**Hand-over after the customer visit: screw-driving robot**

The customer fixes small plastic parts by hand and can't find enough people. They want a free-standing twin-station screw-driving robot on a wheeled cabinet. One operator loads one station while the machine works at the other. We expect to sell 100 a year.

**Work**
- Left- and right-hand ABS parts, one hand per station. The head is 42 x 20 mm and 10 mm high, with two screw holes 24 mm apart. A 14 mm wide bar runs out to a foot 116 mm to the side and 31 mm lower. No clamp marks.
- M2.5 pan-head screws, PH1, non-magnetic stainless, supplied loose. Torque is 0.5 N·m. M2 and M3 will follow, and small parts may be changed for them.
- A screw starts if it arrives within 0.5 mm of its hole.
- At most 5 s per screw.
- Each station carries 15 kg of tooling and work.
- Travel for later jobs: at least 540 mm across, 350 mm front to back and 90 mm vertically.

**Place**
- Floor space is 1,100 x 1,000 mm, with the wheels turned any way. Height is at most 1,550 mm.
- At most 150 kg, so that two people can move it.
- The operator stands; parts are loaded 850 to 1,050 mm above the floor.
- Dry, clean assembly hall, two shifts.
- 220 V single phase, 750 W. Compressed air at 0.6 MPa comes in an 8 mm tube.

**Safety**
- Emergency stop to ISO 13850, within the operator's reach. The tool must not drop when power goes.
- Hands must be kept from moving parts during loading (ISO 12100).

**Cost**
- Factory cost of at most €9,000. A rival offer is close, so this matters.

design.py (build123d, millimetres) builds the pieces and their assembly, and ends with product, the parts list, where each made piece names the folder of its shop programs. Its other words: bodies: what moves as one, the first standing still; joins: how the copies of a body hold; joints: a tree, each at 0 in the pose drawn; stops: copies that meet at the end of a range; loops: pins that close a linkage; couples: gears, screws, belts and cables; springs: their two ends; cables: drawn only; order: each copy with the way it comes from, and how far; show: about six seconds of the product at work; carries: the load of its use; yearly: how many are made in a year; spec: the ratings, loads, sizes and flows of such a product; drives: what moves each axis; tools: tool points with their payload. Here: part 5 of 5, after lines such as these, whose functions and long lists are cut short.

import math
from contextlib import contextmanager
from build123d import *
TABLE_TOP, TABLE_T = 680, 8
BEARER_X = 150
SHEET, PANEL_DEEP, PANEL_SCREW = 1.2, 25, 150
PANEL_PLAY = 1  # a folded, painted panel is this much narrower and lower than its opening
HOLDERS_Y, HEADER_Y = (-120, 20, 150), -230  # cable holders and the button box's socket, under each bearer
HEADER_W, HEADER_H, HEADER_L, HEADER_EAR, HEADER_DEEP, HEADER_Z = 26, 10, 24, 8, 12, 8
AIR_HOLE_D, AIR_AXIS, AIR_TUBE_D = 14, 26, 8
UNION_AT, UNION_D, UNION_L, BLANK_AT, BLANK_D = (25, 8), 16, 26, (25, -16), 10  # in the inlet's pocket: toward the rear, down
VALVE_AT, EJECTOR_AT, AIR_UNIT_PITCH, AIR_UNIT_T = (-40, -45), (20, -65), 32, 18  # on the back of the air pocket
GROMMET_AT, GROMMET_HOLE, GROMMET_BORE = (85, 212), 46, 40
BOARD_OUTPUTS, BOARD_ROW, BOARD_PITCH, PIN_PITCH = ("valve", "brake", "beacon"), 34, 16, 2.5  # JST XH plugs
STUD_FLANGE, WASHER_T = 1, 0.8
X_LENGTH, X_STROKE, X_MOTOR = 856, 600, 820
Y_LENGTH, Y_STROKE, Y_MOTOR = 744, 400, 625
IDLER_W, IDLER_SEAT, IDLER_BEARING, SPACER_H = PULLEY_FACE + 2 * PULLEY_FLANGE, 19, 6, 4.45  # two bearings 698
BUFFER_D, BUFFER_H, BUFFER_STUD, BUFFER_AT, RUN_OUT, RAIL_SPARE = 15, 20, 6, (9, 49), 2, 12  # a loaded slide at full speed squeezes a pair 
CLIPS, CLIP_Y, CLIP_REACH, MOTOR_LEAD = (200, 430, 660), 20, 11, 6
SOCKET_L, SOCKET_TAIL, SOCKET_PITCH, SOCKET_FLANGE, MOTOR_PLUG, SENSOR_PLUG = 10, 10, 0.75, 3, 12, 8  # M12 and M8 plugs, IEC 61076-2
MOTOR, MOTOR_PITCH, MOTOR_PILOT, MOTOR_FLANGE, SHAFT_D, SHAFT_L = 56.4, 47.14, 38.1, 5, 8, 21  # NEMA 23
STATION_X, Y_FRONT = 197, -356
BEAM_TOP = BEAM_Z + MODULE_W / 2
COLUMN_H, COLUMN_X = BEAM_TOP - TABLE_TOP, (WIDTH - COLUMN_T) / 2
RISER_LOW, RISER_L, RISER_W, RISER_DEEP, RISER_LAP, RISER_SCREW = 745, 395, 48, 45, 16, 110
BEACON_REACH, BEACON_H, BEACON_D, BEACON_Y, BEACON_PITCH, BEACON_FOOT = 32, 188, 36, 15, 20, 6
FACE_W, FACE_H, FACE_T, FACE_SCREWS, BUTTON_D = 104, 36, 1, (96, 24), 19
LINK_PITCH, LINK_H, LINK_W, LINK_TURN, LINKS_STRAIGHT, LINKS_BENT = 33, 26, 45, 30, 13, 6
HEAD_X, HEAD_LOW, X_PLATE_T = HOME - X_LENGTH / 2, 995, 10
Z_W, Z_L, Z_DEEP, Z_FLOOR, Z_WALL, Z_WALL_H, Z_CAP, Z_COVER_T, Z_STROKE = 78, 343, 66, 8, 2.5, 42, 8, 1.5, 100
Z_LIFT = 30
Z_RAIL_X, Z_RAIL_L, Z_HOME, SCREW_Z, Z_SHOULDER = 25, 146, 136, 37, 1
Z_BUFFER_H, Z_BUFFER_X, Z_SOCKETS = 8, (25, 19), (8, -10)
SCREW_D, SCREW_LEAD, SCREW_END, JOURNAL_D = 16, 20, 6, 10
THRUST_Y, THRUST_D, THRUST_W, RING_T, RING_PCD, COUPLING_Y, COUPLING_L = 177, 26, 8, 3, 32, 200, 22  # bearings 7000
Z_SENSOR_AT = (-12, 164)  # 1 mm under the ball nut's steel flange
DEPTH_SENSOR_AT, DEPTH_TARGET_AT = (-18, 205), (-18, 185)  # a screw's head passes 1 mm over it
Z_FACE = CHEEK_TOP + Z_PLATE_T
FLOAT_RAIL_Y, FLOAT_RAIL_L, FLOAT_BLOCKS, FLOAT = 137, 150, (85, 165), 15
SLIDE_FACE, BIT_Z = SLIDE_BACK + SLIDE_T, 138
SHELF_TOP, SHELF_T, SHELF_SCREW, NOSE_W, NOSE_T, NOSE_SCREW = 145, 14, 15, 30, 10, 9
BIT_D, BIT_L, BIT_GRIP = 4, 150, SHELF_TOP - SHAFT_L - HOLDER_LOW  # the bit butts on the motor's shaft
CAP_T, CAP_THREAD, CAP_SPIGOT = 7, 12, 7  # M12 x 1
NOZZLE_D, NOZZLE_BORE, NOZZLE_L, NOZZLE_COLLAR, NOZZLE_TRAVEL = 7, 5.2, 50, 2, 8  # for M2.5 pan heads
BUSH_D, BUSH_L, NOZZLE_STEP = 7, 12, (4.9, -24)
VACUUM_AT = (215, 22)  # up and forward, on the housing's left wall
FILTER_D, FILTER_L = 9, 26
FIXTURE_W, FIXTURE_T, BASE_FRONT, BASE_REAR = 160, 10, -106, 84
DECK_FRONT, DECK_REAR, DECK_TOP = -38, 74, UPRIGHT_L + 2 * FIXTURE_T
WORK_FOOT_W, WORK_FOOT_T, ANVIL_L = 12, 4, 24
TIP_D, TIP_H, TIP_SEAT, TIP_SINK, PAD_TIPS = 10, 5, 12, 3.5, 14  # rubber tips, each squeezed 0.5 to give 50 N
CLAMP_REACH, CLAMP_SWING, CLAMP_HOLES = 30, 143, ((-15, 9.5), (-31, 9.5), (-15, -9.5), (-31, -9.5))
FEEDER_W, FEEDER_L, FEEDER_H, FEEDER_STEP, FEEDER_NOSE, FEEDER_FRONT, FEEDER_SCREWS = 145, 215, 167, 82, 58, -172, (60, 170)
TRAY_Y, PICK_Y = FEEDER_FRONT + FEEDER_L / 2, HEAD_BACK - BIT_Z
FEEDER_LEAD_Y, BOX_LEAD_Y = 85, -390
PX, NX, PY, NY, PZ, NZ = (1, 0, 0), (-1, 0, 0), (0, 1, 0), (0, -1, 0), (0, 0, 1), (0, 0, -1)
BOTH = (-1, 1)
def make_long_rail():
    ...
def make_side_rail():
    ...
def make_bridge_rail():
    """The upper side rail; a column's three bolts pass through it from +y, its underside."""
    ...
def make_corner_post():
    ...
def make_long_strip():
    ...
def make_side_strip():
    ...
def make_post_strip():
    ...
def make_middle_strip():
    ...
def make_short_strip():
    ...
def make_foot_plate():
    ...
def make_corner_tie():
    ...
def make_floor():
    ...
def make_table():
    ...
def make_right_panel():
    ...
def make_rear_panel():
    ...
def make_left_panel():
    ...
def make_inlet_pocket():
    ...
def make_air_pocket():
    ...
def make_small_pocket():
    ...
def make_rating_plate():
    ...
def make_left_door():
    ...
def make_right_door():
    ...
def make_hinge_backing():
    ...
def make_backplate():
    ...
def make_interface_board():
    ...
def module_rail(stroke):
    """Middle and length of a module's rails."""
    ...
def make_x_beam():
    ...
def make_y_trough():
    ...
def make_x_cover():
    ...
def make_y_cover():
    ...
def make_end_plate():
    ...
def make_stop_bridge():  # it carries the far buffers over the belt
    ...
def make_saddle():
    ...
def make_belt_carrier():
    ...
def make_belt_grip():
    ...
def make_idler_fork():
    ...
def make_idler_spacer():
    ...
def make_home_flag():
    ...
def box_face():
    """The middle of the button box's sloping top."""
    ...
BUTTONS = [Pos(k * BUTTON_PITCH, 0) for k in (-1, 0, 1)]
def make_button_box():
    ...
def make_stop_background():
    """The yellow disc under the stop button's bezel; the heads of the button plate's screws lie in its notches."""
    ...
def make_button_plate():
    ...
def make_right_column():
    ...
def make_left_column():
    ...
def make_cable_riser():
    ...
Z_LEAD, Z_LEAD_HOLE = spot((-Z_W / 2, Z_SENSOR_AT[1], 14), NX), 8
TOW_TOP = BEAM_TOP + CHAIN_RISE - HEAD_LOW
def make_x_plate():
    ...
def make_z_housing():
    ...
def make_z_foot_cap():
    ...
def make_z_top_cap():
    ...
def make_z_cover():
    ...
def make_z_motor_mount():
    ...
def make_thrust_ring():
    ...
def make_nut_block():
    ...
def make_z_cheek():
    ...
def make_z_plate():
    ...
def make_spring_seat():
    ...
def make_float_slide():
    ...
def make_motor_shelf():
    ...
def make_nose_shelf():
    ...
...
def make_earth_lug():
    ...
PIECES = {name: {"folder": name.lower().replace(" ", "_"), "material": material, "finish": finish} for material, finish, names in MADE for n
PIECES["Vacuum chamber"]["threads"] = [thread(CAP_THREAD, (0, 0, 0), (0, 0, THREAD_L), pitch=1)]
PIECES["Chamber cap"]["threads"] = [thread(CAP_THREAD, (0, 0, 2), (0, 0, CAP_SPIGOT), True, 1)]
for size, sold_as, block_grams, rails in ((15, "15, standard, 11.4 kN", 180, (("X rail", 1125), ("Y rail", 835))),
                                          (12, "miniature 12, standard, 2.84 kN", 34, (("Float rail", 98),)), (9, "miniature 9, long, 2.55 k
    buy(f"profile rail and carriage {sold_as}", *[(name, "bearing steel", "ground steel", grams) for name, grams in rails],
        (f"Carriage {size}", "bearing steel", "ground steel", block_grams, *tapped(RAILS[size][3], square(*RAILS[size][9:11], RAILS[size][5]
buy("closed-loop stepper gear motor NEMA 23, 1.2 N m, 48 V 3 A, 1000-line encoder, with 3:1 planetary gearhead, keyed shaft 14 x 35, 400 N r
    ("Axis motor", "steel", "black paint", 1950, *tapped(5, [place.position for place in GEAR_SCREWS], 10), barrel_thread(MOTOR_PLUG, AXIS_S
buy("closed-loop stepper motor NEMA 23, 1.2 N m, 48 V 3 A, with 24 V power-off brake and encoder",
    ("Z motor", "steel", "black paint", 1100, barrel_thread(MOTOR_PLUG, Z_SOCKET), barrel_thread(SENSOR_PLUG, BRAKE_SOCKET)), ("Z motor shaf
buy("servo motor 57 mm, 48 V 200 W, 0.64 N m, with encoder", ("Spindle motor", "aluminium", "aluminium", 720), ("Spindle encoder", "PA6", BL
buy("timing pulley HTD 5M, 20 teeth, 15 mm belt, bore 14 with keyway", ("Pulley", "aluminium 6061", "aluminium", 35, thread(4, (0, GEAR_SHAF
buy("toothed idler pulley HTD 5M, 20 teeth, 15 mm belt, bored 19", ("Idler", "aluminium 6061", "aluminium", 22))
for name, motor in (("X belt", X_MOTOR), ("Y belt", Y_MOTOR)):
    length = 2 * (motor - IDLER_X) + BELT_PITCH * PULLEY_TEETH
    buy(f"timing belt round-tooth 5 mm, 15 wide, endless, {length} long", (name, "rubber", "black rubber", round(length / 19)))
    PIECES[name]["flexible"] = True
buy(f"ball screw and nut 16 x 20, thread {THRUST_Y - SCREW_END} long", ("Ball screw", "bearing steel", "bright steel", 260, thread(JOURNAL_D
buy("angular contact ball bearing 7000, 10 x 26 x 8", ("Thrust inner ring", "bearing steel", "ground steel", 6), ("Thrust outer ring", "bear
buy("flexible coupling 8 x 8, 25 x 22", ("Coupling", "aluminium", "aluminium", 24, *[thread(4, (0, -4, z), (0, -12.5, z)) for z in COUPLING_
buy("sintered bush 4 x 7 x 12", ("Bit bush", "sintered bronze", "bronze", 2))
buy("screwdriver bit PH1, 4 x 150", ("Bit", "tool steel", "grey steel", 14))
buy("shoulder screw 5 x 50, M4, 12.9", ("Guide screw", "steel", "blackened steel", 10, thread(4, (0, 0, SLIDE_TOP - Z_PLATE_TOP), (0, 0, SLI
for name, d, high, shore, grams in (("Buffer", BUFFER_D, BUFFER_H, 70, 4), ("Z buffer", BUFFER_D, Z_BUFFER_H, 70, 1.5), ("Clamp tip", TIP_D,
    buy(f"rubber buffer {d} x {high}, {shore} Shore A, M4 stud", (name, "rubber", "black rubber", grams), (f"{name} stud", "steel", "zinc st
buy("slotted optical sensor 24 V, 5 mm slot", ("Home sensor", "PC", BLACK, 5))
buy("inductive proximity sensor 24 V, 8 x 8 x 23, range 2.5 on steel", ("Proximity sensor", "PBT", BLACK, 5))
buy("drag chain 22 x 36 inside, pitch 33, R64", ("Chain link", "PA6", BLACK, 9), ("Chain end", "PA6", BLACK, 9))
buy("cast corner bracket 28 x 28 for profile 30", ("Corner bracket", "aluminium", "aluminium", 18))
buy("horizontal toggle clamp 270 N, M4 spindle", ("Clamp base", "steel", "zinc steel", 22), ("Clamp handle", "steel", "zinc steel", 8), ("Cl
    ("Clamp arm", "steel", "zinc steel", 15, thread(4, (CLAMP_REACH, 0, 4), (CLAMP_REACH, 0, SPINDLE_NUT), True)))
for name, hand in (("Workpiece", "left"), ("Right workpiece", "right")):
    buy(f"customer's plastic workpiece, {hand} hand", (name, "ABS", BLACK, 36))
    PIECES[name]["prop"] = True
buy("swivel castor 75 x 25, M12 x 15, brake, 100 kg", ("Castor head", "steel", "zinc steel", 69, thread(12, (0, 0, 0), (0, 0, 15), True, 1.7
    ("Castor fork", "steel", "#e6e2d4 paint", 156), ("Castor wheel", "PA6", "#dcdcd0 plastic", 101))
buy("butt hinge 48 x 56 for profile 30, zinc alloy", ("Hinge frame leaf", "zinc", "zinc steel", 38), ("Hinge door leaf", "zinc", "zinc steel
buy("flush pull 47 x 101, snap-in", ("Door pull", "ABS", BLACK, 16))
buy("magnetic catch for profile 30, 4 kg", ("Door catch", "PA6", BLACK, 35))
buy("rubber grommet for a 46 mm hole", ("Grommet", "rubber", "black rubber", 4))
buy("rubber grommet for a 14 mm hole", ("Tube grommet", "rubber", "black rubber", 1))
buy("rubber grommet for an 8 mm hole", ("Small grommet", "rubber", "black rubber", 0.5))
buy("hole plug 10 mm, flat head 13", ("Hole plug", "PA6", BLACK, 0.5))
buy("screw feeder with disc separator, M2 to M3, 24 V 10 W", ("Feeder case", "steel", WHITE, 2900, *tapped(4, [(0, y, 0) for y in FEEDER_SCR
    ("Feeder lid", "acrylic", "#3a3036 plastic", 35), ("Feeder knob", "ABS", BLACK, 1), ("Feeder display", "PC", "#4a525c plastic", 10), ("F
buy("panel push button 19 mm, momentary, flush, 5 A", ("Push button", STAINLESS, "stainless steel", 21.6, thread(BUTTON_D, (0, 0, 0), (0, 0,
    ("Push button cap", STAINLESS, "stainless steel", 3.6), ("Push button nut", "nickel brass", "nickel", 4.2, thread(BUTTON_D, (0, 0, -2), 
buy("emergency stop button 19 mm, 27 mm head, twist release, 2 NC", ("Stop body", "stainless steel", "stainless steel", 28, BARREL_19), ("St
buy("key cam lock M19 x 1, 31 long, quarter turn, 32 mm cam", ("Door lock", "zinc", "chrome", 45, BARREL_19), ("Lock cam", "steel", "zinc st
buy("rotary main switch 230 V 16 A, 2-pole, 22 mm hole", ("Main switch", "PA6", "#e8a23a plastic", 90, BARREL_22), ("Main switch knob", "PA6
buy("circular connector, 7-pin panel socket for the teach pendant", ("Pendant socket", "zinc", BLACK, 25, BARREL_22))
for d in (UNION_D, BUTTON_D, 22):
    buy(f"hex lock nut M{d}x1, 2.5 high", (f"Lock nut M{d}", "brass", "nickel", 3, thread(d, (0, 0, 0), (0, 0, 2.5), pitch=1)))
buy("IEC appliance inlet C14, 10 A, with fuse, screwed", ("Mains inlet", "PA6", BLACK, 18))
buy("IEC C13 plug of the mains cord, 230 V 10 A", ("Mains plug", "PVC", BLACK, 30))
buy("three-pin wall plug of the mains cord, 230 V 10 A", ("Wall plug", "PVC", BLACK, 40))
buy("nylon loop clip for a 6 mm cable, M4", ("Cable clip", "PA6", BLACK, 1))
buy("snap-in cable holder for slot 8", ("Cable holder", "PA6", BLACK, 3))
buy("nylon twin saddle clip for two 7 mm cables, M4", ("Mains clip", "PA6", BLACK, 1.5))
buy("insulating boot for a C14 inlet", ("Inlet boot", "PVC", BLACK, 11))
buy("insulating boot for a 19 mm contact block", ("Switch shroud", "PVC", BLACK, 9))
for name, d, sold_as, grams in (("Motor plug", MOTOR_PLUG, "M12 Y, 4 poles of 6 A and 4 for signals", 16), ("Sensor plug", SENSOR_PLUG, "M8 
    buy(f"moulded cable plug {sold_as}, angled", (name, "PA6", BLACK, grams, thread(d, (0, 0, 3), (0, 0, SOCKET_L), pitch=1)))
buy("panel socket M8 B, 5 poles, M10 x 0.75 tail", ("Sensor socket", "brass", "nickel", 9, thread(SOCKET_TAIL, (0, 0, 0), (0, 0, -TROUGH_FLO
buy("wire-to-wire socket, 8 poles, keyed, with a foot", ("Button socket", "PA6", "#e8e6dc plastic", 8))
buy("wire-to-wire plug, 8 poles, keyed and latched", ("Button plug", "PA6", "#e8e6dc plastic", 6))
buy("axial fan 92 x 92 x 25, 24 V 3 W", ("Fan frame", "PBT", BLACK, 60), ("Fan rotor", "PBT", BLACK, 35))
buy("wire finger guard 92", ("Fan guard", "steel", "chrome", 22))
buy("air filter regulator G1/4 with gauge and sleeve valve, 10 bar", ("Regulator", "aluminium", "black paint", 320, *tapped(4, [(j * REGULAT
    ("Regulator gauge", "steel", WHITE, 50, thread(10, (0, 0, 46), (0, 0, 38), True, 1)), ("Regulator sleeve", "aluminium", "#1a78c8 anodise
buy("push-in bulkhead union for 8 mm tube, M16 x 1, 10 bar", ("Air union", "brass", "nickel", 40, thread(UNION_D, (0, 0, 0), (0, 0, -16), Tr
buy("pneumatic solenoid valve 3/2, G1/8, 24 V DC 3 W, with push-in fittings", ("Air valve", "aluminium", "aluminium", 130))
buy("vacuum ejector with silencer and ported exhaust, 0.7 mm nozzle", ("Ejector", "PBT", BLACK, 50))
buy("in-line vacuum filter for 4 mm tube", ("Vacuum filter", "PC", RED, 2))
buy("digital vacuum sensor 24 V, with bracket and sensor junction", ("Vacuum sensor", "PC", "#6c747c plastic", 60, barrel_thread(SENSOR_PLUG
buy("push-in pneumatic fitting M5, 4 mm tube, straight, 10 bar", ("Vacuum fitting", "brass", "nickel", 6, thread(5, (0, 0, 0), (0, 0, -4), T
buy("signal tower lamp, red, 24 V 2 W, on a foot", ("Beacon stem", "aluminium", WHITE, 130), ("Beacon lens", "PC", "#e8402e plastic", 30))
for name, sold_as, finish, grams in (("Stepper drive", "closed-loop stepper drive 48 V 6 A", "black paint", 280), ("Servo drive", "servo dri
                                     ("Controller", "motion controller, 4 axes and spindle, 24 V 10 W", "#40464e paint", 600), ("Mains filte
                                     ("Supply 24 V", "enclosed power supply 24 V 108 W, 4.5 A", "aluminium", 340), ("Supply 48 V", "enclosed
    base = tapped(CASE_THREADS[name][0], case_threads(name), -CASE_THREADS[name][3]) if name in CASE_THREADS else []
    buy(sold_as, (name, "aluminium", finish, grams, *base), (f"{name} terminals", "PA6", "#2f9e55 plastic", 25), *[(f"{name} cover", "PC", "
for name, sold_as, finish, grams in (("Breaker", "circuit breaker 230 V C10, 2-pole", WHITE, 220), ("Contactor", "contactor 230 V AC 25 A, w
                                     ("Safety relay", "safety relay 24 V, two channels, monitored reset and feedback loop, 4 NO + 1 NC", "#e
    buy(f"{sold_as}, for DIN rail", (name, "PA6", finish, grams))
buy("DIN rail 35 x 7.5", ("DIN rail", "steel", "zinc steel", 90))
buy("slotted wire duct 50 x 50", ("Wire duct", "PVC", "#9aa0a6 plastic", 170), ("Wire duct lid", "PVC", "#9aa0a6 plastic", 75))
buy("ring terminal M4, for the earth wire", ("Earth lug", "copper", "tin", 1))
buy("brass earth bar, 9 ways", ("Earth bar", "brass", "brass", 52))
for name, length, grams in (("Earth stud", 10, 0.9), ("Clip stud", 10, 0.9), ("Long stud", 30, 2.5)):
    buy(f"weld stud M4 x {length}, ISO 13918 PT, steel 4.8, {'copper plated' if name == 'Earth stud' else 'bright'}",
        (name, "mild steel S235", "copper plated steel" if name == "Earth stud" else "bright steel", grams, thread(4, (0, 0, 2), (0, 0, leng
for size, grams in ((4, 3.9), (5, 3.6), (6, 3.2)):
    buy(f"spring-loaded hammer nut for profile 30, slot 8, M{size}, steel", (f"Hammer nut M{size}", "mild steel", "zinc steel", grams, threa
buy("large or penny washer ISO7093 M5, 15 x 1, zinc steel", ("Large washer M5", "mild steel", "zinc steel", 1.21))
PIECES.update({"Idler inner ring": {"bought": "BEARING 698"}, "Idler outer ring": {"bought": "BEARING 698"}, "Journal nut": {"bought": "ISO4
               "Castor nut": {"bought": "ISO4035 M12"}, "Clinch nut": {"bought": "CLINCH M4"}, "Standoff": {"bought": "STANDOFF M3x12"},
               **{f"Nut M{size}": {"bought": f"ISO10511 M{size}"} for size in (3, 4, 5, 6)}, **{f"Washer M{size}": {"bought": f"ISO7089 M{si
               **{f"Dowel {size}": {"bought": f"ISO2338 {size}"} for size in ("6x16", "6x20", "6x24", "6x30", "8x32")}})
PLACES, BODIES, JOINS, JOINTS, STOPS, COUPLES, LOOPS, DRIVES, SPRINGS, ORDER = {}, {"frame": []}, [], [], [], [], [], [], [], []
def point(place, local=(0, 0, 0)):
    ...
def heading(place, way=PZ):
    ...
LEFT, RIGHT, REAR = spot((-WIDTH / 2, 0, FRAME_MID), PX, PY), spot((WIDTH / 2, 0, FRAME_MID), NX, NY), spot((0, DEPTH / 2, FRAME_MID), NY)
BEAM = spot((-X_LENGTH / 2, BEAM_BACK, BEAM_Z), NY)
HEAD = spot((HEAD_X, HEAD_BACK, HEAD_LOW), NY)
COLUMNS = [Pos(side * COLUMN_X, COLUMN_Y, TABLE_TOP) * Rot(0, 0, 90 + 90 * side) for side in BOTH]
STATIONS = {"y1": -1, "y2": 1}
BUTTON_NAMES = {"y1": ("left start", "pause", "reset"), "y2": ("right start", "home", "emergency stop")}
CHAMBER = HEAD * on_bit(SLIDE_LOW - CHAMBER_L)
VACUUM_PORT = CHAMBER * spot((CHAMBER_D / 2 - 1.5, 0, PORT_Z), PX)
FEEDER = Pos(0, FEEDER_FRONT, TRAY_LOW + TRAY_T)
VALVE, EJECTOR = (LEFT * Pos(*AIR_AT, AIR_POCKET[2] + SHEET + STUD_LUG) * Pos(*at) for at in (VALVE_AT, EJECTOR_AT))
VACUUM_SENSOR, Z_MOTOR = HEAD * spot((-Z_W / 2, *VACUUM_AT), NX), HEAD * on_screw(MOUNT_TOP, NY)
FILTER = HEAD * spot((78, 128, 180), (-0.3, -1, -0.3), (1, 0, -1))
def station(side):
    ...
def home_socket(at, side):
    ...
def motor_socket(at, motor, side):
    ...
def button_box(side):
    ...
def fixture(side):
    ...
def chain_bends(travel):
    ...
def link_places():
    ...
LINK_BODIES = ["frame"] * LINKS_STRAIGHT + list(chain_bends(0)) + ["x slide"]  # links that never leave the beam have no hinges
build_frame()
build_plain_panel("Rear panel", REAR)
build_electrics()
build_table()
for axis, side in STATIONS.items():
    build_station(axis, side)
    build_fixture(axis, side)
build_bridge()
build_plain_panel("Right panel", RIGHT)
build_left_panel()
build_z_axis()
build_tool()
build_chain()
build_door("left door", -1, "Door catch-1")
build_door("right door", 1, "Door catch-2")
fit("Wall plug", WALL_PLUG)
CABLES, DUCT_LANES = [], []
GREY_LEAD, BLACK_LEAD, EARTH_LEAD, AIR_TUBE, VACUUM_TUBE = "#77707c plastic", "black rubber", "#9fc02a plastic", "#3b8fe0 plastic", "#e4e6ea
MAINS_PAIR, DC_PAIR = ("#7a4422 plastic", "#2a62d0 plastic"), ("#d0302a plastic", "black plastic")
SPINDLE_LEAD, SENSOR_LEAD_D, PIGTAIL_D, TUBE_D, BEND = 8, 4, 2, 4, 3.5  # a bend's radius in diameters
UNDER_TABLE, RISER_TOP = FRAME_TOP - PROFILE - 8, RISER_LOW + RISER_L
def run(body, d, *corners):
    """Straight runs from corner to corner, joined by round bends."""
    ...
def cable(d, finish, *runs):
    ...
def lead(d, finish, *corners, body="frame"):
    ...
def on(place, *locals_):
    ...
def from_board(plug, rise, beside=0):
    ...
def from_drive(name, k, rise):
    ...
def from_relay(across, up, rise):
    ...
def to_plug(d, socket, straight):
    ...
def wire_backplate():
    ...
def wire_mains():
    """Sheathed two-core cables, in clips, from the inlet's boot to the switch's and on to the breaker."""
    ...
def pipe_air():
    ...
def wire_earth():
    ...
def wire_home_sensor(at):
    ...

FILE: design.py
def wire_table():
    def along_bearer(x, end):
        return [(x, HOLDERS_Y[-1] + 25, UNDER_TABLE), *end[::-1]]

    for k, (axis, side) in enumerate(STATIONS.items(), 1):
        at, face = station(side), button_box(side) * box_face()
        lead(MOTOR_LEAD, BLACK_LEAD, *from_drive("Stepper drive", k, 124), *to_plug(MOTOR_PLUG, motor_socket(at, Y_MOTOR, side), 30))
        wire_home_sensor(at)
        lane, plug = side * (BEARER_X + 16), to_plug(SENSOR_PLUG, home_socket(at, side), 15)[::-1]
        lead(SENSOR_LEAD_D, GREY_LEAD, *plug, (lane, HOLDERS_Y[0] - 15, UNDER_TABLE), *along_bearer(lane, from_board(f"{axis} home", 170)))
        for j, (name, place) in enumerate(zip(BUTTON_NAMES[axis], BUTTONS), -1):
            stops = name == "emergency stop"
            for tab, finish in zip(BOTH, DC_PAIR):  # the stop has a two-core cable for each channel
                tabs, x = on(face * place, (4.75 * tab, 0, 2 * FACE_T - 30 if stops else FACE_T - 36), (4.75 * tab, 0, -42)), side * STATION_X + 24 * j + 2 * tab
                end = from_relay(4 * tab, 0, 170) if stops else from_relay(4 * tab, 9, 160) if name == "reset" else from_board(name, 180, tab * PIN_PITCH / 2)
                kind, lane = (SENSOR_LEAD_D, GREY_LEAD) if stops else (1.5, finish), side * BEARER_X + 7 * j + 2 * tab
                lead(*kind, *tabs, (x, BOX_LEAD_Y + 10, TABLE_TOP + 3), (x, BOX_LEAD_Y + 10, UNDER_TABLE), (lane, BOX_LEAD_Y + 80, UNDER_TABLE), (lane, HEADER_Y - HEADER_DEEP, UNDER_TABLE))
                lead(*kind, (lane, HEADER_Y + HEADER_L, UNDER_TABLE), *along_bearer(lane, end))
    plug = point(FEEDER, (0, FEEDER_L, 25))
    lead(4, BLACK_LEAD, plug, (0, FEEDER_LEAD_Y, plug[2]), (0, FEEDER_LEAD_Y, UNDER_TABLE), *along_bearer(0, from_board("feeder", 170)))


def up_riser(start, lane, thick):
    """From a terminal through the grommet, round the table's edge and into the riser. Thick cables lie outside the thin ones."""
    x, y, z = point(LEFT * Pos(*GROMMET_AT), (lane, -8 if thick else 0, -12 if thick else -5))
    return [*start, (x + 130, y, z), (x, y, z), (x, y, TABLE_TOP + 10), (x + 24, y, RISER_LOW - 5)]


def through_chain(d, finish, start, lane, chain_lane, corners, then=()):
    """A cable from the cabinet to the head; corners lie on the head."""
    rising, links = up_riser(start, lane, d >= MOTOR_LEAD), link_places()
    mouth = on(links[0], (-35, chain_lane, 0), (0, chain_lane, 0))
    carried = [[body, point(link, (LINK_PITCH / 2, chain_lane, 0)), heading(link, PX)] for body, link in zip(LINK_BODIES, links)][LINKS_STRAIGHT - 1:-1]
    out = on(links[-1], (LINK_PITCH / 2, chain_lane, 0), (LINK_PITCH + 52 + chain_lane, chain_lane, 0))
    cable(d, finish, run("frame", d, *rising, (*rising[-1][:2], mouth[0][2]), *mouth), carried, run("x slide", d, *out, *corners), then)


def wire_bridge():
    over = RISER_TOP + 12
    rising, row = up_riser(from_drive("Stepper drive", 0, 130), 9, True), (CLIP_Y + CLIP_REACH, -MOTOR_LEAD / 2 - 1)
    lead(MOTOR_LEAD, "#e8865a plastic", *rising, (*rising[-1][:2], over), (rising[-1][0] + 70, rising[-1][1], over),
         *on(BEAM, (CLIPS[0] - 40, *row), (CLIPS[-1] + 30, *row)), *to_plug(MOTOR_PLUG, motor_socket(BEAM, X_MOTOR, 0), 30))
    rising = up_riser(from_board("x home", 70), 10, False)
    lead(SENSOR_LEAD_D, MAINS_PAIR[1], *rising, (*rising[-1][:2], over - 7), (rising[-1][0] + 50, rising[-1][1], over - 7), *to_plug(SENSOR_PLUG, home_socket(BEAM, 0), 25))
    wire_home_sensor(BEAM)
    rising, pole = up_riser(from_board("beacon", 85), 6, False), COLUMNS[0] * Pos(BEACON_REACH, BEACON_Y, COLUMN_H + 26)
    lead(SENSOR_LEAD_D, BLACK_LEAD, *rising, (*rising[-1][:2], point(pole)[2]), *on(pole, (0, 20, 0), (0, 7, 0)))

    left, (middle, forward) = -Z_W / 2, VACUUM_AT
    through_chain(MOTOR_LEAD, BLACK_LEAD, from_drive("Stepper drive", 3, 150), -8, -13, to_plug(MOTOR_PLUG, Z_MOTOR * Z_SOCKET, 25))
    through_chain(SENSOR_LEAD_D, BLACK_LEAD, from_relay(-4, -16, 180), -9, -7, to_plug(SENSOR_PLUG, Z_MOTOR * BRAKE_SOCKET, 32))
    through_chain(TUBE_D, GREY_LEAD, from_board("head", 60), -4, 7, to_plug(SENSOR_PLUG, VACUUM_SENSOR * JUNCTION_SOCKET, 50))
    through_chain(TUBE_D, VACUUM_TUBE, on(EJECTOR, (0, 0, AIR_UNIT_T + 14), (0, 0, 60)), 1, 13, on(HEAD, (left - 20, TOW_TOP + LINK_H / 2, forward - 8), (left - 20, middle + 15, forward - 8)))
    plug, loop, arch, belly = MOTOR / 2 + 6, 92, Z_L + 25, 178  # arch and belly are the slack for the Z stroke
    through_chain(SPINDLE_LEAD, GREY_LEAD, from_drive("Servo drive", 0, 170), 0, 0, on(HEAD, (-46, arch, 45), (18, arch, 150), (32, 285, belly)),
                  then=run("float slide", SPINDLE_LEAD, *on(HEAD, (loop - 14, 195, belly), (loop, 165, belly - 12), (loop, 120, BIT_Z + 12), (plug, 120, BIT_Z), (plug, SHELF_TOP + 22, BIT_Z))))
    cable(TUBE_D, VACUUM_TUBE, run("x slide", TUBE_D, *on(HEAD, (left - 20, middle + 15, forward + 8), (left - 20, 280, forward + 8), (left - 12, arch, 55), (11, arch, 154), (25, 285, belly + 6))),
          run("float slide", TUBE_D, *on(FILTER, (0, 0, -20), (0, 0, 0))))
    lead(TUBE_D, VACUUM_TUBE, *on(FILTER, (0, 0, FILTER_L), (0, 0, FILTER_L + 30)), *on(VACUUM_PORT, (0, 0, 32), (0, 0, 6)), body="float slide")
    _, y, z = point(Z_LEAD)
    lead(SENSOR_LEAD_D, BLACK_LEAD, *on(HEAD, (Z_SENSOR_AT[0] - 11, y, z), (left - 17, y, z), (left - 17, middle - 15, z)), body="x slide")
    x, y = DEPTH_SENSOR_AT
    cable(SENSOR_LEAD_D, BLACK_LEAD, run("x slide", SENSOR_LEAD_D, *on(HEAD, (left - 20, middle - 15, forward + 8), (left - 20, 110, forward + 8))),
          run("z slide", SENSOR_LEAD_D, *on(HEAD, (left - 20, y - 20, Z_FACE + 4), (left - 20, y + 7, Z_FACE + 4), (x - 4, y + 7, Z_FACE + 4))))


wire_backplate()
wire_mains()
pipe_air()
wire_earth()
wire_table()
wire_bridge()

# ---------------------------------------------------------------- the work cycle

TIP = point(CHAMBER, (0, 0, CAP_SPIGOT - NOZZLE_L))


def traverse(start, end, **along):
    """The head's run along the beam in short steps, with the drag chain rolling after it. along: joints that go from one value to another meanwhile."""
    count, drawn, steps = round(abs(end - start) / 45), chain_bends(0), []
    for k in range(1, count + 1):
        move = {name: a + (b - a) * k / count for name, (a, b) in {"x": (start, end), **along}.items()}
        move.update({name: round(bend - drawn[name], 4) for name, bend in chain_bends(move["x"]).items()})
        steps.append({"move": move, "seconds": 0.08, "steady": True})
    return steps


def work_cycle():
    """The tool rises to its travel height. A screw is picked and driven at each station, one in each of the work's holes; then the first station's clamps open."""
    feeder, pick, up = -HEAD_X, TIP[2] - point(FEEDER)[2] - FEEDER_STEP - 2.5, -Z_LIFT
    holes = {axis: point(fixture(side) * Pos(0, 0, DECK_TOP), work_holes(side)[k]) for k, (axis, side) in enumerate(STATIONS.items())}
    feed, touch = PICK_Y - holes["y1"][1], TIP[2] - holes["y1"][2]
    steps, x, squeeze, driven = [{"move": {"z": up}, "seconds": 0.2}], 0, 10, 4.5
    for turns, axis, to_feeder, to_work in ((10, "y2", {"y2": (0, feed)}, {}), (20, "y1", {"y1": (0, feed)}, {"y2": (feed, 0)})):
        steps += traverse(x, feeder, **to_feeder) + [{"move": {"z": pick}, "seconds": 0.4}, {"move": {"z": up}, "seconds": 0.4}]
        x = holes[axis][0] - HEAD_X
        steps += traverse(feeder, x, **to_work) + [
            {"move": {"z": touch}, "seconds": 0.25}, {"move": {"z": touch + squeeze, "float": squeeze}, "seconds": 0.1},
            {"move": {"float": squeeze - driven, "nozzle": driven, "spindle": 360 * turns}, "seconds": 0.5, "steady": True},
            {"move": {"z": touch, "float": 0, "nozzle": 0}, "seconds": 0.1}, {"move": {"z": up}, "seconds": 0.25}]
    return steps + [{"move": {"y1": 0, "y2 nest clamp": CLAMP_SWING, "y2 side clamp": CLAMP_SWING}, "seconds": 0.8}]


def copies(piece, shape):
    return [place * shape for place in PLACES[piece]]


if __name__ == "__main__":
    assembly = Compound(children=[
        *copies("Corner post", make_corner_post()),  # Corner post
        *copies("Long rail", make_long_rail()),  # Long rail
        *copies("Side rail", make_side_rail()),  # Side rail
        *copies("Bridge rail", make_bridge_rail()),  # Bridge rail
        *copies("X beam", make_x_beam()),  # X beam
        *copies("Y trough", make_y_trough()),  # Y trough
        *copies("X cover", make_x_cover()),  # X cover
        *copies("Y cover", make_y_cover()),  # Y cover
        *copies("Z housing", make_z_housing()),  # Z housing
        *copies("Upright", make_upright()),  # Upright
        *copies("Long strip", make_long_strip()),  # Long strip
        *copies("Side strip", make_side_strip()),  # Side strip
        *copies("Post strip", make_post_strip()),  # Post strip
        *copies("Middle strip", make_middle_strip()),  # Middle strip
        *copies("Short strip", make_short_strip()),  # Short strip
        *copies("Foot plate", make_foot_plate()),  # Foot plate
        *copies("Corner tie", make_corner_tie()),  # Corner tie
        *copies("Belt grip", make_belt_grip()),  # Belt grip
        *copies("Floor", make_floor()),  # Floor
        *copies("Backplate", make_backplate()),  # Backplate
        *copies("Left panel", make_left_panel()),  # Left panel
        *copies("Right panel", make_right_panel()),  # Right panel
        *copies("Rear panel", make_rear_panel()),  # Rear panel
        *copies("Inlet pocket", make_inlet_pocket()),  # Inlet pocket
        *copies("Air pocket", make_air_pocket()),  # Air pocket
        *copies("Small pocket", make_small_pocket()),  # Small pocket
        *copies("Left door", make_left_door()),  # Left door
        *copies("Right door", make_right_door()),  # Right door
        *copies("Hinge backing", make_hinge_backing()),  # Hinge backing
        *copies("Cable riser", make_cable_riser()),  # Cable riser
        *copies("Rating plate", make_rating_plate()),  # Rating plate
        *copies("Button plate", make_button_plate()),  # Button plate
        *copies("Stop background", make_stop_background()),  # Stop background
        *copies("Home flag", make_home_flag()),  # Home flag
        *copies("Thrust ring", make_thrust_ring()),  # Thrust ring
        *copies("Bit holder", make_bit_holder()),  # Bit holder
        *copies("Chain bracket", make_chain_bracket()),  # Chain bracket
        *copies("Nozzle", make_nozzle()),  # Nozzle
        *copies("Left band", make_left_band()),  # Left band
        *copies("Right band", make_right_band()),  # Right band
        *copies("Table", make_table()),  # Table
        *copies("End plate", make_end_plate()),  # End plate
        *copies("Stop bridge", make_stop_bridge()),  # Stop bridge
        *copies("Saddle", make_saddle()),  # Saddle
        *copies("Belt carrier", make_belt_carrier()),  # Belt carrier
        *copies("Idler fork", make_idler_fork()),  # Idler fork
        *copies("Idler spacer", make_idler_spacer()),  # Idler spacer
        *copies("Left column", make_left_column()),  # Left column
        *copies("Right column", make_right_column()),  # Right column
        *copies("X plate", make_x_plate()),  # X plate
        *copies("Z foot cap", make_z_foot_cap()),  # Z foot cap
        *copies("Z top cap", make_z_top_cap()),  # Z top cap
        *copies("Z motor mount", make_z_motor_mount()),  # Z motor mount
        *copies("Nut block", make_nut_block()),  # Nut block
        *copies("Z cheek", make_z_cheek()),  # Z cheek
        *copies("Z plate", make_z_plate()),  # Z plate
        *copies("Spring seat", make_spring_seat()),  # Spring seat
        *copies("Float slide", make_float_slide()),  # Float slide
        *copies("Motor shelf", make_motor_shelf()),  # Motor shelf
        *copies("Nose shelf", make_nose_shelf()),  # Nose shelf
        *copies("Fixture base", make_fixture_base()),  # Fixture base
        *copies("Fixture deck", make_fixture_deck()),  # Fixture deck
        *copies("Clamp riser", make_clamp_riser()),  # Clamp riser
        *copies("Outrigger", make_outrigger()),  # Outrigger
        *copies("Vacuum chamber", make_vacuum_chamber()),  # Vacuum chamber
        *copies("Chamber cap", make_chamber_cap()),  # Chamber cap
        *copies("Button box", make_button_box()),  # Button box
        *copies("Z cover", make_z_cover()),  # Z cover
        *copies("Float spring", make_float_spring()),  # Float spring
        *copies("Nozzle spring", make_nozzle_spring()),  # Nozzle spring
        *copies("Left nest", make_left_nest()),  # Left nest
        *copies("Right nest", make_right_nest()),  # Right nest
        *copies("Pressure pad", make_pressure_pad()),  # Pressure pad
        *copies("Clamp finger", make_clamp_finger()),  # Clamp finger
        *copies("Feeder tray", make_feeder_tray()),  # Feeder tray
        *copies("Feeder leg", make_feeder_leg()),  # Feeder leg
        *copies("Band keeper", make_band_keeper()),  # Band keeper
        *copies("Interface board", make_interface_board()),  # Interface board
        *copies("X rail", make_guide_rail(15, module_rail(X_STROKE)[1])),  # X rail
        *copies("Y rail", make_guide_rail(15, module_rail(Y_STROKE)[1])),  # Y rail
        *copies("Carriage 15", make_guide_block(15)),  # Carriage 15
        *copies("Float rail", make_guide_rail(12, FLOAT_RAIL_L)),  # Float rail
        *copies("Carriage 12", make_guide_block(12)),  # Carriage 12
        *copies("Z rail", make_guide_rail(9, Z_RAIL_L)),  # Z rail
        *copies("Carriage 9", make_guide_block(9)),  # Carriage 9
        *copies("Axis motor", make_axis_motor()),  # Axis motor
        *copies("Axis motor shaft", make_axis_motor_shaft()),  # Axis motor shaft
        *copies("Z motor", make_z_motor()),  # Z motor
        *copies("Z motor shaft", make_motor_shaft()),  # Z motor shaft
        *copies("Spindle motor", make_spindle_motor()),  # Spindle motor
        *copies("Spindle encoder", make_spindle_encoder()),  # Spindle encoder
        *copies("Spindle motor shaft", make_motor_shaft()),  # Spindle motor shaft
        *copies("Pulley", make_pulley()),  # Pulley
        *copies("Idler", make_idler()),  # Idler
        *copies("X belt", make_belt(X_MOTOR)),  # X belt
        *copies("Y belt", make_belt(Y_MOTOR)),  # Y belt
        *copies("Ball screw", make_ball_screw()),  # Ball screw
        *copies("Ball nut", make_ball_nut()),  # Ball nut
        *copies("Thrust inner ring", make_ring(JOURNAL_D, 15, THRUST_W)),  # Thrust inner ring
        *copies("Thrust outer ring", make_outer_ring(15.06, THRUST_D, THRUST_W)),  # Thrust outer ring
        *copies("Coupling", make_coupling()),  # Coupling
        *copies("Bit bush", make_ring(BIT_D + 0.02, BUSH_D, BUSH_L)),  # Bit bush
        *copies("Bit", make_bit()),  # Bit
        *copies("Guide screw", make_guide_screw()),  # Guide screw
        *copies("Buffer", make_buffer(BUFFER_D, BUFFER_H)),  # Buffer
        *copies("Buffer stud", make_buffer_stud(BUFFER_D)),  # Buffer stud
        *copies("Z buffer", make_buffer(BUFFER_D, Z_BUFFER_H)),  # Z buffer
        *copies("Z buffer stud", make_buffer_stud(BUFFER_D)),  # Z buffer stud
        *copies("Home sensor", make_home_switch()),  # Home sensor
        *copies("Proximity sensor", make_proximity_switch()),  # Proximity sensor

        *copies("Chain link", make_chain_link()),  # Chain link
        *copies("Chain end", make_chain_link(end=True)),  # Chain end
        *copies("Corner bracket", make_corner_bracket()),  # Corner bracket
        *copies("Clamp base", make_clamp_base()),  # Clamp base
        *copies("Clamp handle", make_clamp_handle()),  # Clamp handle
        *copies("Clamp grip", make_clamp_grip()),  # Clamp grip
        *copies("Clamp link", make_clamp_link()),  # Clamp link
        *copies("Clamp arm", make_clamp_arm()),  # Clamp arm
        *copies("Clamp tip", make_buffer(TIP_D, TIP_H)),  # Clamp tip
        *copies("Clamp tip stud", make_buffer_stud(TIP_D)),  # Clamp tip stud
        *copies("Workpiece", make_workpiece(-1)),  # Workpiece
        *copies("Right workpiece", make_workpiece(1)),  # Right workpiece
        *copies("Castor head", make_castor_head()),  # Castor head
        *copies("Castor fork", make_castor_fork()),  # Castor fork
        *copies("Castor wheel", make_castor_wheel()),  # Castor wheel
        *copies("Hinge frame leaf", make_hinge_leaf(1)),  # Hinge frame leaf
        *copies("Hinge door leaf", make_hinge_leaf(-1)),  # Hinge door leaf
        *copies("Door pull", make_door_pull()),  # Door pull
        *copies("Door catch", make_door_catch()),  # Door catch
        *copies("Door lock", make_door_lock()),  # Door lock
        *copies("Lock cam", make_lock_cam()),  # Lock cam
        *copies("Grommet", make_grommet(GROMMET_HOLE, GROMMET_BORE, SHEET)),  # Grommet
        *copies("Tube grommet", make_grommet(AIR_HOLE_D, 10, SHEET)),  # Tube grommet
        *copies("Small grommet", make_grommet(Z_LEAD_HOLE, 5, Z_WALL)),  # Small grommet
        *copies("Hole plug", make_hole_plug()),  # Hole plug
        *copies("Feeder case", make_feeder_case()),  # Feeder case
        *copies("Feeder lid", make_feeder_lid()),  # Feeder lid
        *copies("Feeder knob", make_feeder_knob()),  # Feeder knob
        *copies("Feeder display", make_feeder_display()),  # Feeder display
        *copies("Feeder separator", make_feeder_separator()),  # Feeder separator
        *copies("Push button", make_push_button()),  # Push button
        *copies("Push button cap", make_push_button_cap()),  # Push button cap
        *copies("Push button nut", make_push_button_nut()),  # Push button nut
        *copies("Stop body", make_stop_body()),  # Stop body
        *copies("Stop head", make_stop_head()),  # Stop head
        *copies("Main switch", make_main_switch()),  # Main switch
        *copies("Main switch knob", make_main_switch_knob()),  # Main switch knob
        *copies("Pendant socket", make_pendant_socket()),  # Pendant socket
        *copies("Lock nut M16", make_nut(UNION_D, 19, 2.5)),  # Lock nut M16
        *copies("Lock nut M19", make_nut(BUTTON_D, 22, 2.5)),  # Lock nut M19
        *copies("Lock nut M22", make_nut(22, 26, 2.5)),  # Lock nut M22
        *copies("Mains inlet", make_mains_inlet()),  # Mains inlet
        *copies("Mains plug", make_mains_plug()),  # Mains plug
        *copies("Wall plug", make_wall_plug()),  # Wall plug
        *copies("Cable clip", make_cable_clip()),  # Cable clip
        *copies("Cable holder", make_cable_holder()),  # Cable holder
        *copies("Mains clip", make_mains_clip()),  # Mains clip
        *copies("Inlet boot", make_inlet_boot()),  # Inlet boot
        *copies("Switch shroud", make_switch_shroud()),  # Switch shroud
        *copies("Motor plug", make_angled_plug(MOTOR_PLUG)),  # Motor plug
        *copies("Sensor plug", make_angled_plug(SENSOR_PLUG)),  # Sensor plug
        *copies("Sensor socket", make_sensor_socket()),  # Sensor socket
        *copies("Button socket", make_button_socket()),  # Button socket
        *copies("Button plug", make_button_plug()),  # Button plug
        *copies("Fan frame", make_fan_frame()),  # Fan frame
        *copies("Fan rotor", make_fan_rotor()),  # Fan rotor
        *copies("Fan guard", make_fan_guard()),  # Fan guard
        *copies("Regulator", make_regulator()),  # Regulator
        *copies("Regulator gauge", make_regulator_gauge()),  # Regulator gauge
        *copies("Regulator sleeve", make_regulator_sleeve()),  # Regulator sleeve
        *copies("Air union", make_air_union()),  # Air union
        *copies("Air valve", make_air_valve()),  # Air valve
        *copies("Ejector", make_ejector()),  # Ejector
        *copies("Vacuum filter", make_vacuum_filter()),  # Vacuum filter
        *copies("Vacuum sensor", make_vacuum_switch()),  # Vacuum sensor
        *copies("Vacuum fitting", make_vacuum_fitting()),  # Vacuum fitting
        *copies("Beacon stem", make_beacon_stem()),  # Beacon stem
        *copies("Beacon lens", make_beacon_lens()),  # Beacon lens
        *copies("Stepper drive", make_case("Stepper drive")),  # Stepper drive
        *copies("Stepper drive terminals", make_case_plug("Stepper drive")),  # Stepper drive terminals
        *copies("Servo drive", make_case("Servo drive")),  # Servo drive
        *copies("Servo drive terminals", make_case_plug("Servo drive")),  # Servo drive terminals
        *copies("Controller", make_case("Controller")),  # Controller
        *copies("Controller terminals", make_case_plug("Controller")),  # Controller terminals
        *copies("Mains filter", make_case("Mains filter")),  # Mains filter
        *copies("Mains filter terminals", make_case_plug("Mains filter")),  # Mains filter terminals
        *copies("Mains filter cover", make_terminal_cover("Mains filter")),  # Mains filter cover
        *copies("Supply 24 V", make_case("Supply 24 V")),  # Supply 24 V
        *copies("Supply 24 V terminals", make_case_plug("Supply 24 V")),  # Supply 24 V terminals
        *copies("Supply 24 V cover", make_terminal_cover("Supply 24 V")),  # Supply 24 V cover
        *copies("Supply 48 V", make_case("Supply 48 V")),  # Supply 48 V
        *copies("Supply 48 V terminals", make_case_plug("Supply 48 V")),  # Supply 48 V terminals
        *copies("Supply 48 V cover", make_terminal_cover("Supply 48 V")),  # Supply 48 V cover
        *copies("Breaker", make_din_unit("Breaker")),  # Breaker
        *copies("Contactor", make_din_unit("Contactor")),  # Contactor
        *copies("Safety relay", make_din_unit("Safety relay")),  # Safety relay
        *copies("Terminal row", make_din_unit("Terminal row")),  # Terminal row
        *copies("DIN rail", make_din_rail()),  # DIN rail
        *copies("Wire duct", make_wire_duct()),  # Wire duct
        *copies("Wire duct lid", make_wire_duct_lid()),  # Wire duct lid
        *copies("Earth lug", make_earth_lug()),  # Earth lug
        *copies("Earth bar", make_earth_bar()),  # Earth bar
        *copies("Earth stud", make_weld_stud(10)),  # Earth stud
        *copies("Clip stud", make_weld_stud(10)),  # Clip stud
        *copies("Long stud", make_weld_stud(30)),  # Long stud
        *copies("Hammer nut M4", make_hammer_nut(4)),  # Hammer nut M4
        *copies("Hammer nut M5", make_hammer_nut(5)),  # Hammer nut M5
        *copies("Hammer nut M6", make_hammer_nut(6)),  # Hammer nut M6
        *copies("Idler inner ring", make_ring(SHAFT_D, 11.5, IDLER_BEARING)),  # Idler inner ring
        *copies("Idler outer ring", make_outer_ring(11.56, IDLER_SEAT, IDLER_BEARING)),  # Idler outer ring
        *copies("Journal nut", make_nut(JOURNAL_D, 16, 5)),  # Journal nut
        *copies("Castor nut", make_nut(12, 18, 6)),  # Castor nut
        *copies("Washer M4", make_washer(4.3, 9, WASHER_T)),  # Washer M4
        *copies("Washer M6", make_washer(6.4, 12, 1.6)),  # Washer M6
        *copies("Large washer M5", make_washer(5.3, 15, PANEL_PLAY)),  # Large washer M5
        *copies("Clinch nut", make_clinch_nut()),  # Clinch nut
        *copies("Standoff", make_standoff()),  # Standoff
        *copies("Nut M3", make_lock_nut(3, 5.5, 4)),  # Nut M3
        *copies("Nut M4", make_lock_nut(4, 7, 5)),  # Nut M4
        *copies("Nut M5", make_lock_nut(5, 8, 6.2)),  # Nut M5
        *copies("Nut M6", make_lock_nut(6, 10, 7)),  # Nut M6
        *copies("Dowel 6x16", make_dowel(6, 16)),  # Dowel 6x16
        *copies("Dowel 6x20", make_dowel(6, 20)),  # Dowel 6x20
        *copies("Dowel 6x24", make_dowel(6, ANVIL_L)),  # Dowel 6x24
        *copies("Dowel 6x30", make_dowel(6, 30)),  # Dowel 6x30
        *copies("Dowel 8x32", make_dowel(8, 32)),  # Dowel 8x32
        *copies("Flat screw M8x25", make_flat_screw(8, 25)),  # Flat screw M8x25
        *copies("Button screw M5x16", make_button_screw(5, 16)),  # Button screw M5x16
        *copies("Button screw M5x8", make_button_screw(5, 8)),  # Button screw M5x8
        *copies("Button screw M5x10", make_button_screw(5, 10)),  # Button screw M5x10
        *copies("Button screw M4x6", make_button_screw(4, 6)),  # Button screw M4x6
        *copies("Button screw M4x12", make_button_screw(4, 12)),  # Button screw M4x12
        *copies("Cap screw M4x25", make_cap_screw(4, 25)),  # Cap screw M4x25
        *copies("Button screw M3x6", make_button_screw(3, 6)),  # Button screw M3x6
        *copies("Button screw M3x4", make_button_screw(3, 4)),  # Button screw M3x4
        *copies("Button screw M4x8", make_button_screw(4, 8)),  # Button screw M4x8
        *copies("Button screw M4x35", make_button_screw(4, 35)),  # Button screw M4x35
        *copies("Button screw M3x10", make_button_screw(3, 10)),  # Button screw M3x10
        *copies("Cap screw M5x30", make_cap_screw(5, 30)),  # Cap screw M5x30
        *copies("Flat screw M6x16", make_flat_screw(6, 16)),  # Flat screw M6x16
        *copies("Cap screw M4x20", make_cap_screw(4, 20)),  # Cap screw M4x20
        *copies("Button screw M3x8", make_button_screw(3, 8)),  # Button screw M3x8
        *copies("Cap screw M4x12", make_cap_screw(4, 12)),  # Cap screw M4x12
        *copies("Set screw M4x8", make_set_screw(4, 8)),  # Set screw M4x8
        *copies("Cap screw M6x16", make_cap_screw(6, 16)),  # Cap screw M6x16
        *copies("Cap screw M6x45", make_cap_screw(6, 45)),  # Cap screw M6x45
        *copies("Cap screw M6x60", make_cap_screw(6, 60)),  # Cap screw M6x60
        *copies("Set screw M4x16", make_set_screw(4, 16)),  # Set screw M4x16
        *copies("Cap screw M4x16", make_cap_screw(4, 16)),  # Cap screw M4x16
        *copies("Flat screw M5x16", make_flat_screw(5, 16)),  # Flat screw M5x16
        *copies("Flat screw M3x10", make_flat_screw(3, 10)),  # Flat screw M3x10
        *copies("Cap screw M5x16", make_cap_screw(5, 16)),  # Cap screw M5x16
        *copies("Cap screw M4x35", make_cap_screw(4, 35)),  # Cap screw M4x35
        *copies("Cap screw M4x10", make_cap_screw(4, 10)),  # Cap screw M4x10
        *copies("Cap screw M5x12", make_cap_screw(5, 12)),  # Cap screw M5x12
        *copies("Cap screw M3x10", make_cap_screw(3, 10)),  # Cap screw M3x10
        *copies("Cap screw M3x35", make_cap_screw(3, 35)),  # Cap screw M3x35
        *copies("Button screw M3x16", make_button_screw(3, 16)),  # Button screw M3x16
        *copies("Button screw M4x16", make_button_screw(4, 16)),  # Button screw M4x16
        *copies("Flat screw M4x16", make_flat_screw(4, 16)),  # Flat screw M4x16
        *copies("Flat screw M4x20", make_flat_screw(4, 20)),  # Flat screw M4x20
        *copies("Hex screw M4x35", make_hex_screw(4, 35)),  # Hex screw M4x35
        *copies("Set screw M4x4", make_set_screw(4, 4)),  # Set screw M4x4
        *copies("Set screw M3x4", make_set_screw(3, 4)),  # Set screw M3x4
        *copies("Flat screw M5x12", make_flat_screw(5, 12)),  # Flat screw M5x12
    ])

product = {
    "name": "Twin-station gantry screw-driving robot",
    "yearly": 100,
    "pieces": PIECES, "bodies": BODIES, "joins": JOINS, "joints": JOINTS, "stops": STOPS, "loops": LOOPS, "couples": COUPLES,
    "springs": SPRINGS, "drives": DRIVES, "order": ORDER, "show": work_cycle(),
    "tools": [{"on": "Nose shelf-1", "at": TIP, "payload_kg": 0.01},
              *[{"on": f"Fixture base-{k}", "at": point(fixture(side), (0, 0, FIXTURE_T)), "payload_kg": 15} for k, side in enumerate(BOTH, 1)]],
    "carries": [{"on": [f"Fixture base-{k}"], "newtons": 150} for k in (1, 2)],
    # Rails. 220 V 3.5 A: fused inlet, main switch, breaker, filter; from there to Supply 24 V, and through both contactors in series to Supply 48 V.
    #   Earth: to its own screw on the backplate; from the earth bar there to filter, supplies, frame, each panel and each door.
    #   48 V 12.5 A: Supply 48 V, then along the five drives (steppers 3 A a phase on 6 A drives; spindle 15 A peak on a 20 A drive).
    #   24 V 4.5 A: Supply 24 V, terminal row, then controller, safety relay and the interface board, which feeds the rest through a 2 A fuse.
    # Motors. X, Y1, Y2, Z: Stepper drive-1 to 4, and the spindle: Servo drive, each by one plugged cable with motor and encoder cores.
    # Interface board. Inputs: X, Y1 and Y2 home sensors, start, pause and home buttons, safety relay, the feeder's screw sensor, and by the head's sensor cable
    #   Z home, driving depth and vacuum. Outputs: Z brake, vacuum valve, beacon. It reports to the controller, as does the pendant's socket.
    # Stop. Its two closed contacts hold the safety relay, whose four contacts hold one contactor each, the drives' enable line and the brake's lead.
    #   Pressing it disables the drives, cuts their supply on its mains side and closes the brake. The reset button acts through the mirror contacts
    #   of both contactors, so a welded one prevents the restart; the supply's soft start then charges the drives. Z homes first, then X and Y.
    # Air. Union in the inlet's pocket, sleeve valve, regulator, Air valve, ejector, and out through the floor; vacuum by sensor and filter to the nozzle.
    "cables": CABLES,
    "spec": {"grams": 130000,
             "size": [None, None, BEAM_TOP + BEACON_H], "volts": 220, "watts": 750,
             "flows": [{"of": "air", "bar": 0.6, "in": point(CHAMBER, (0, 0, CAP_SPIGOT - NOZZLE_L + 1)), "out": point(VACUUM_PORT, (0, 0, 2))}]},  # it is suction, 0.6 bar below the room at most
}
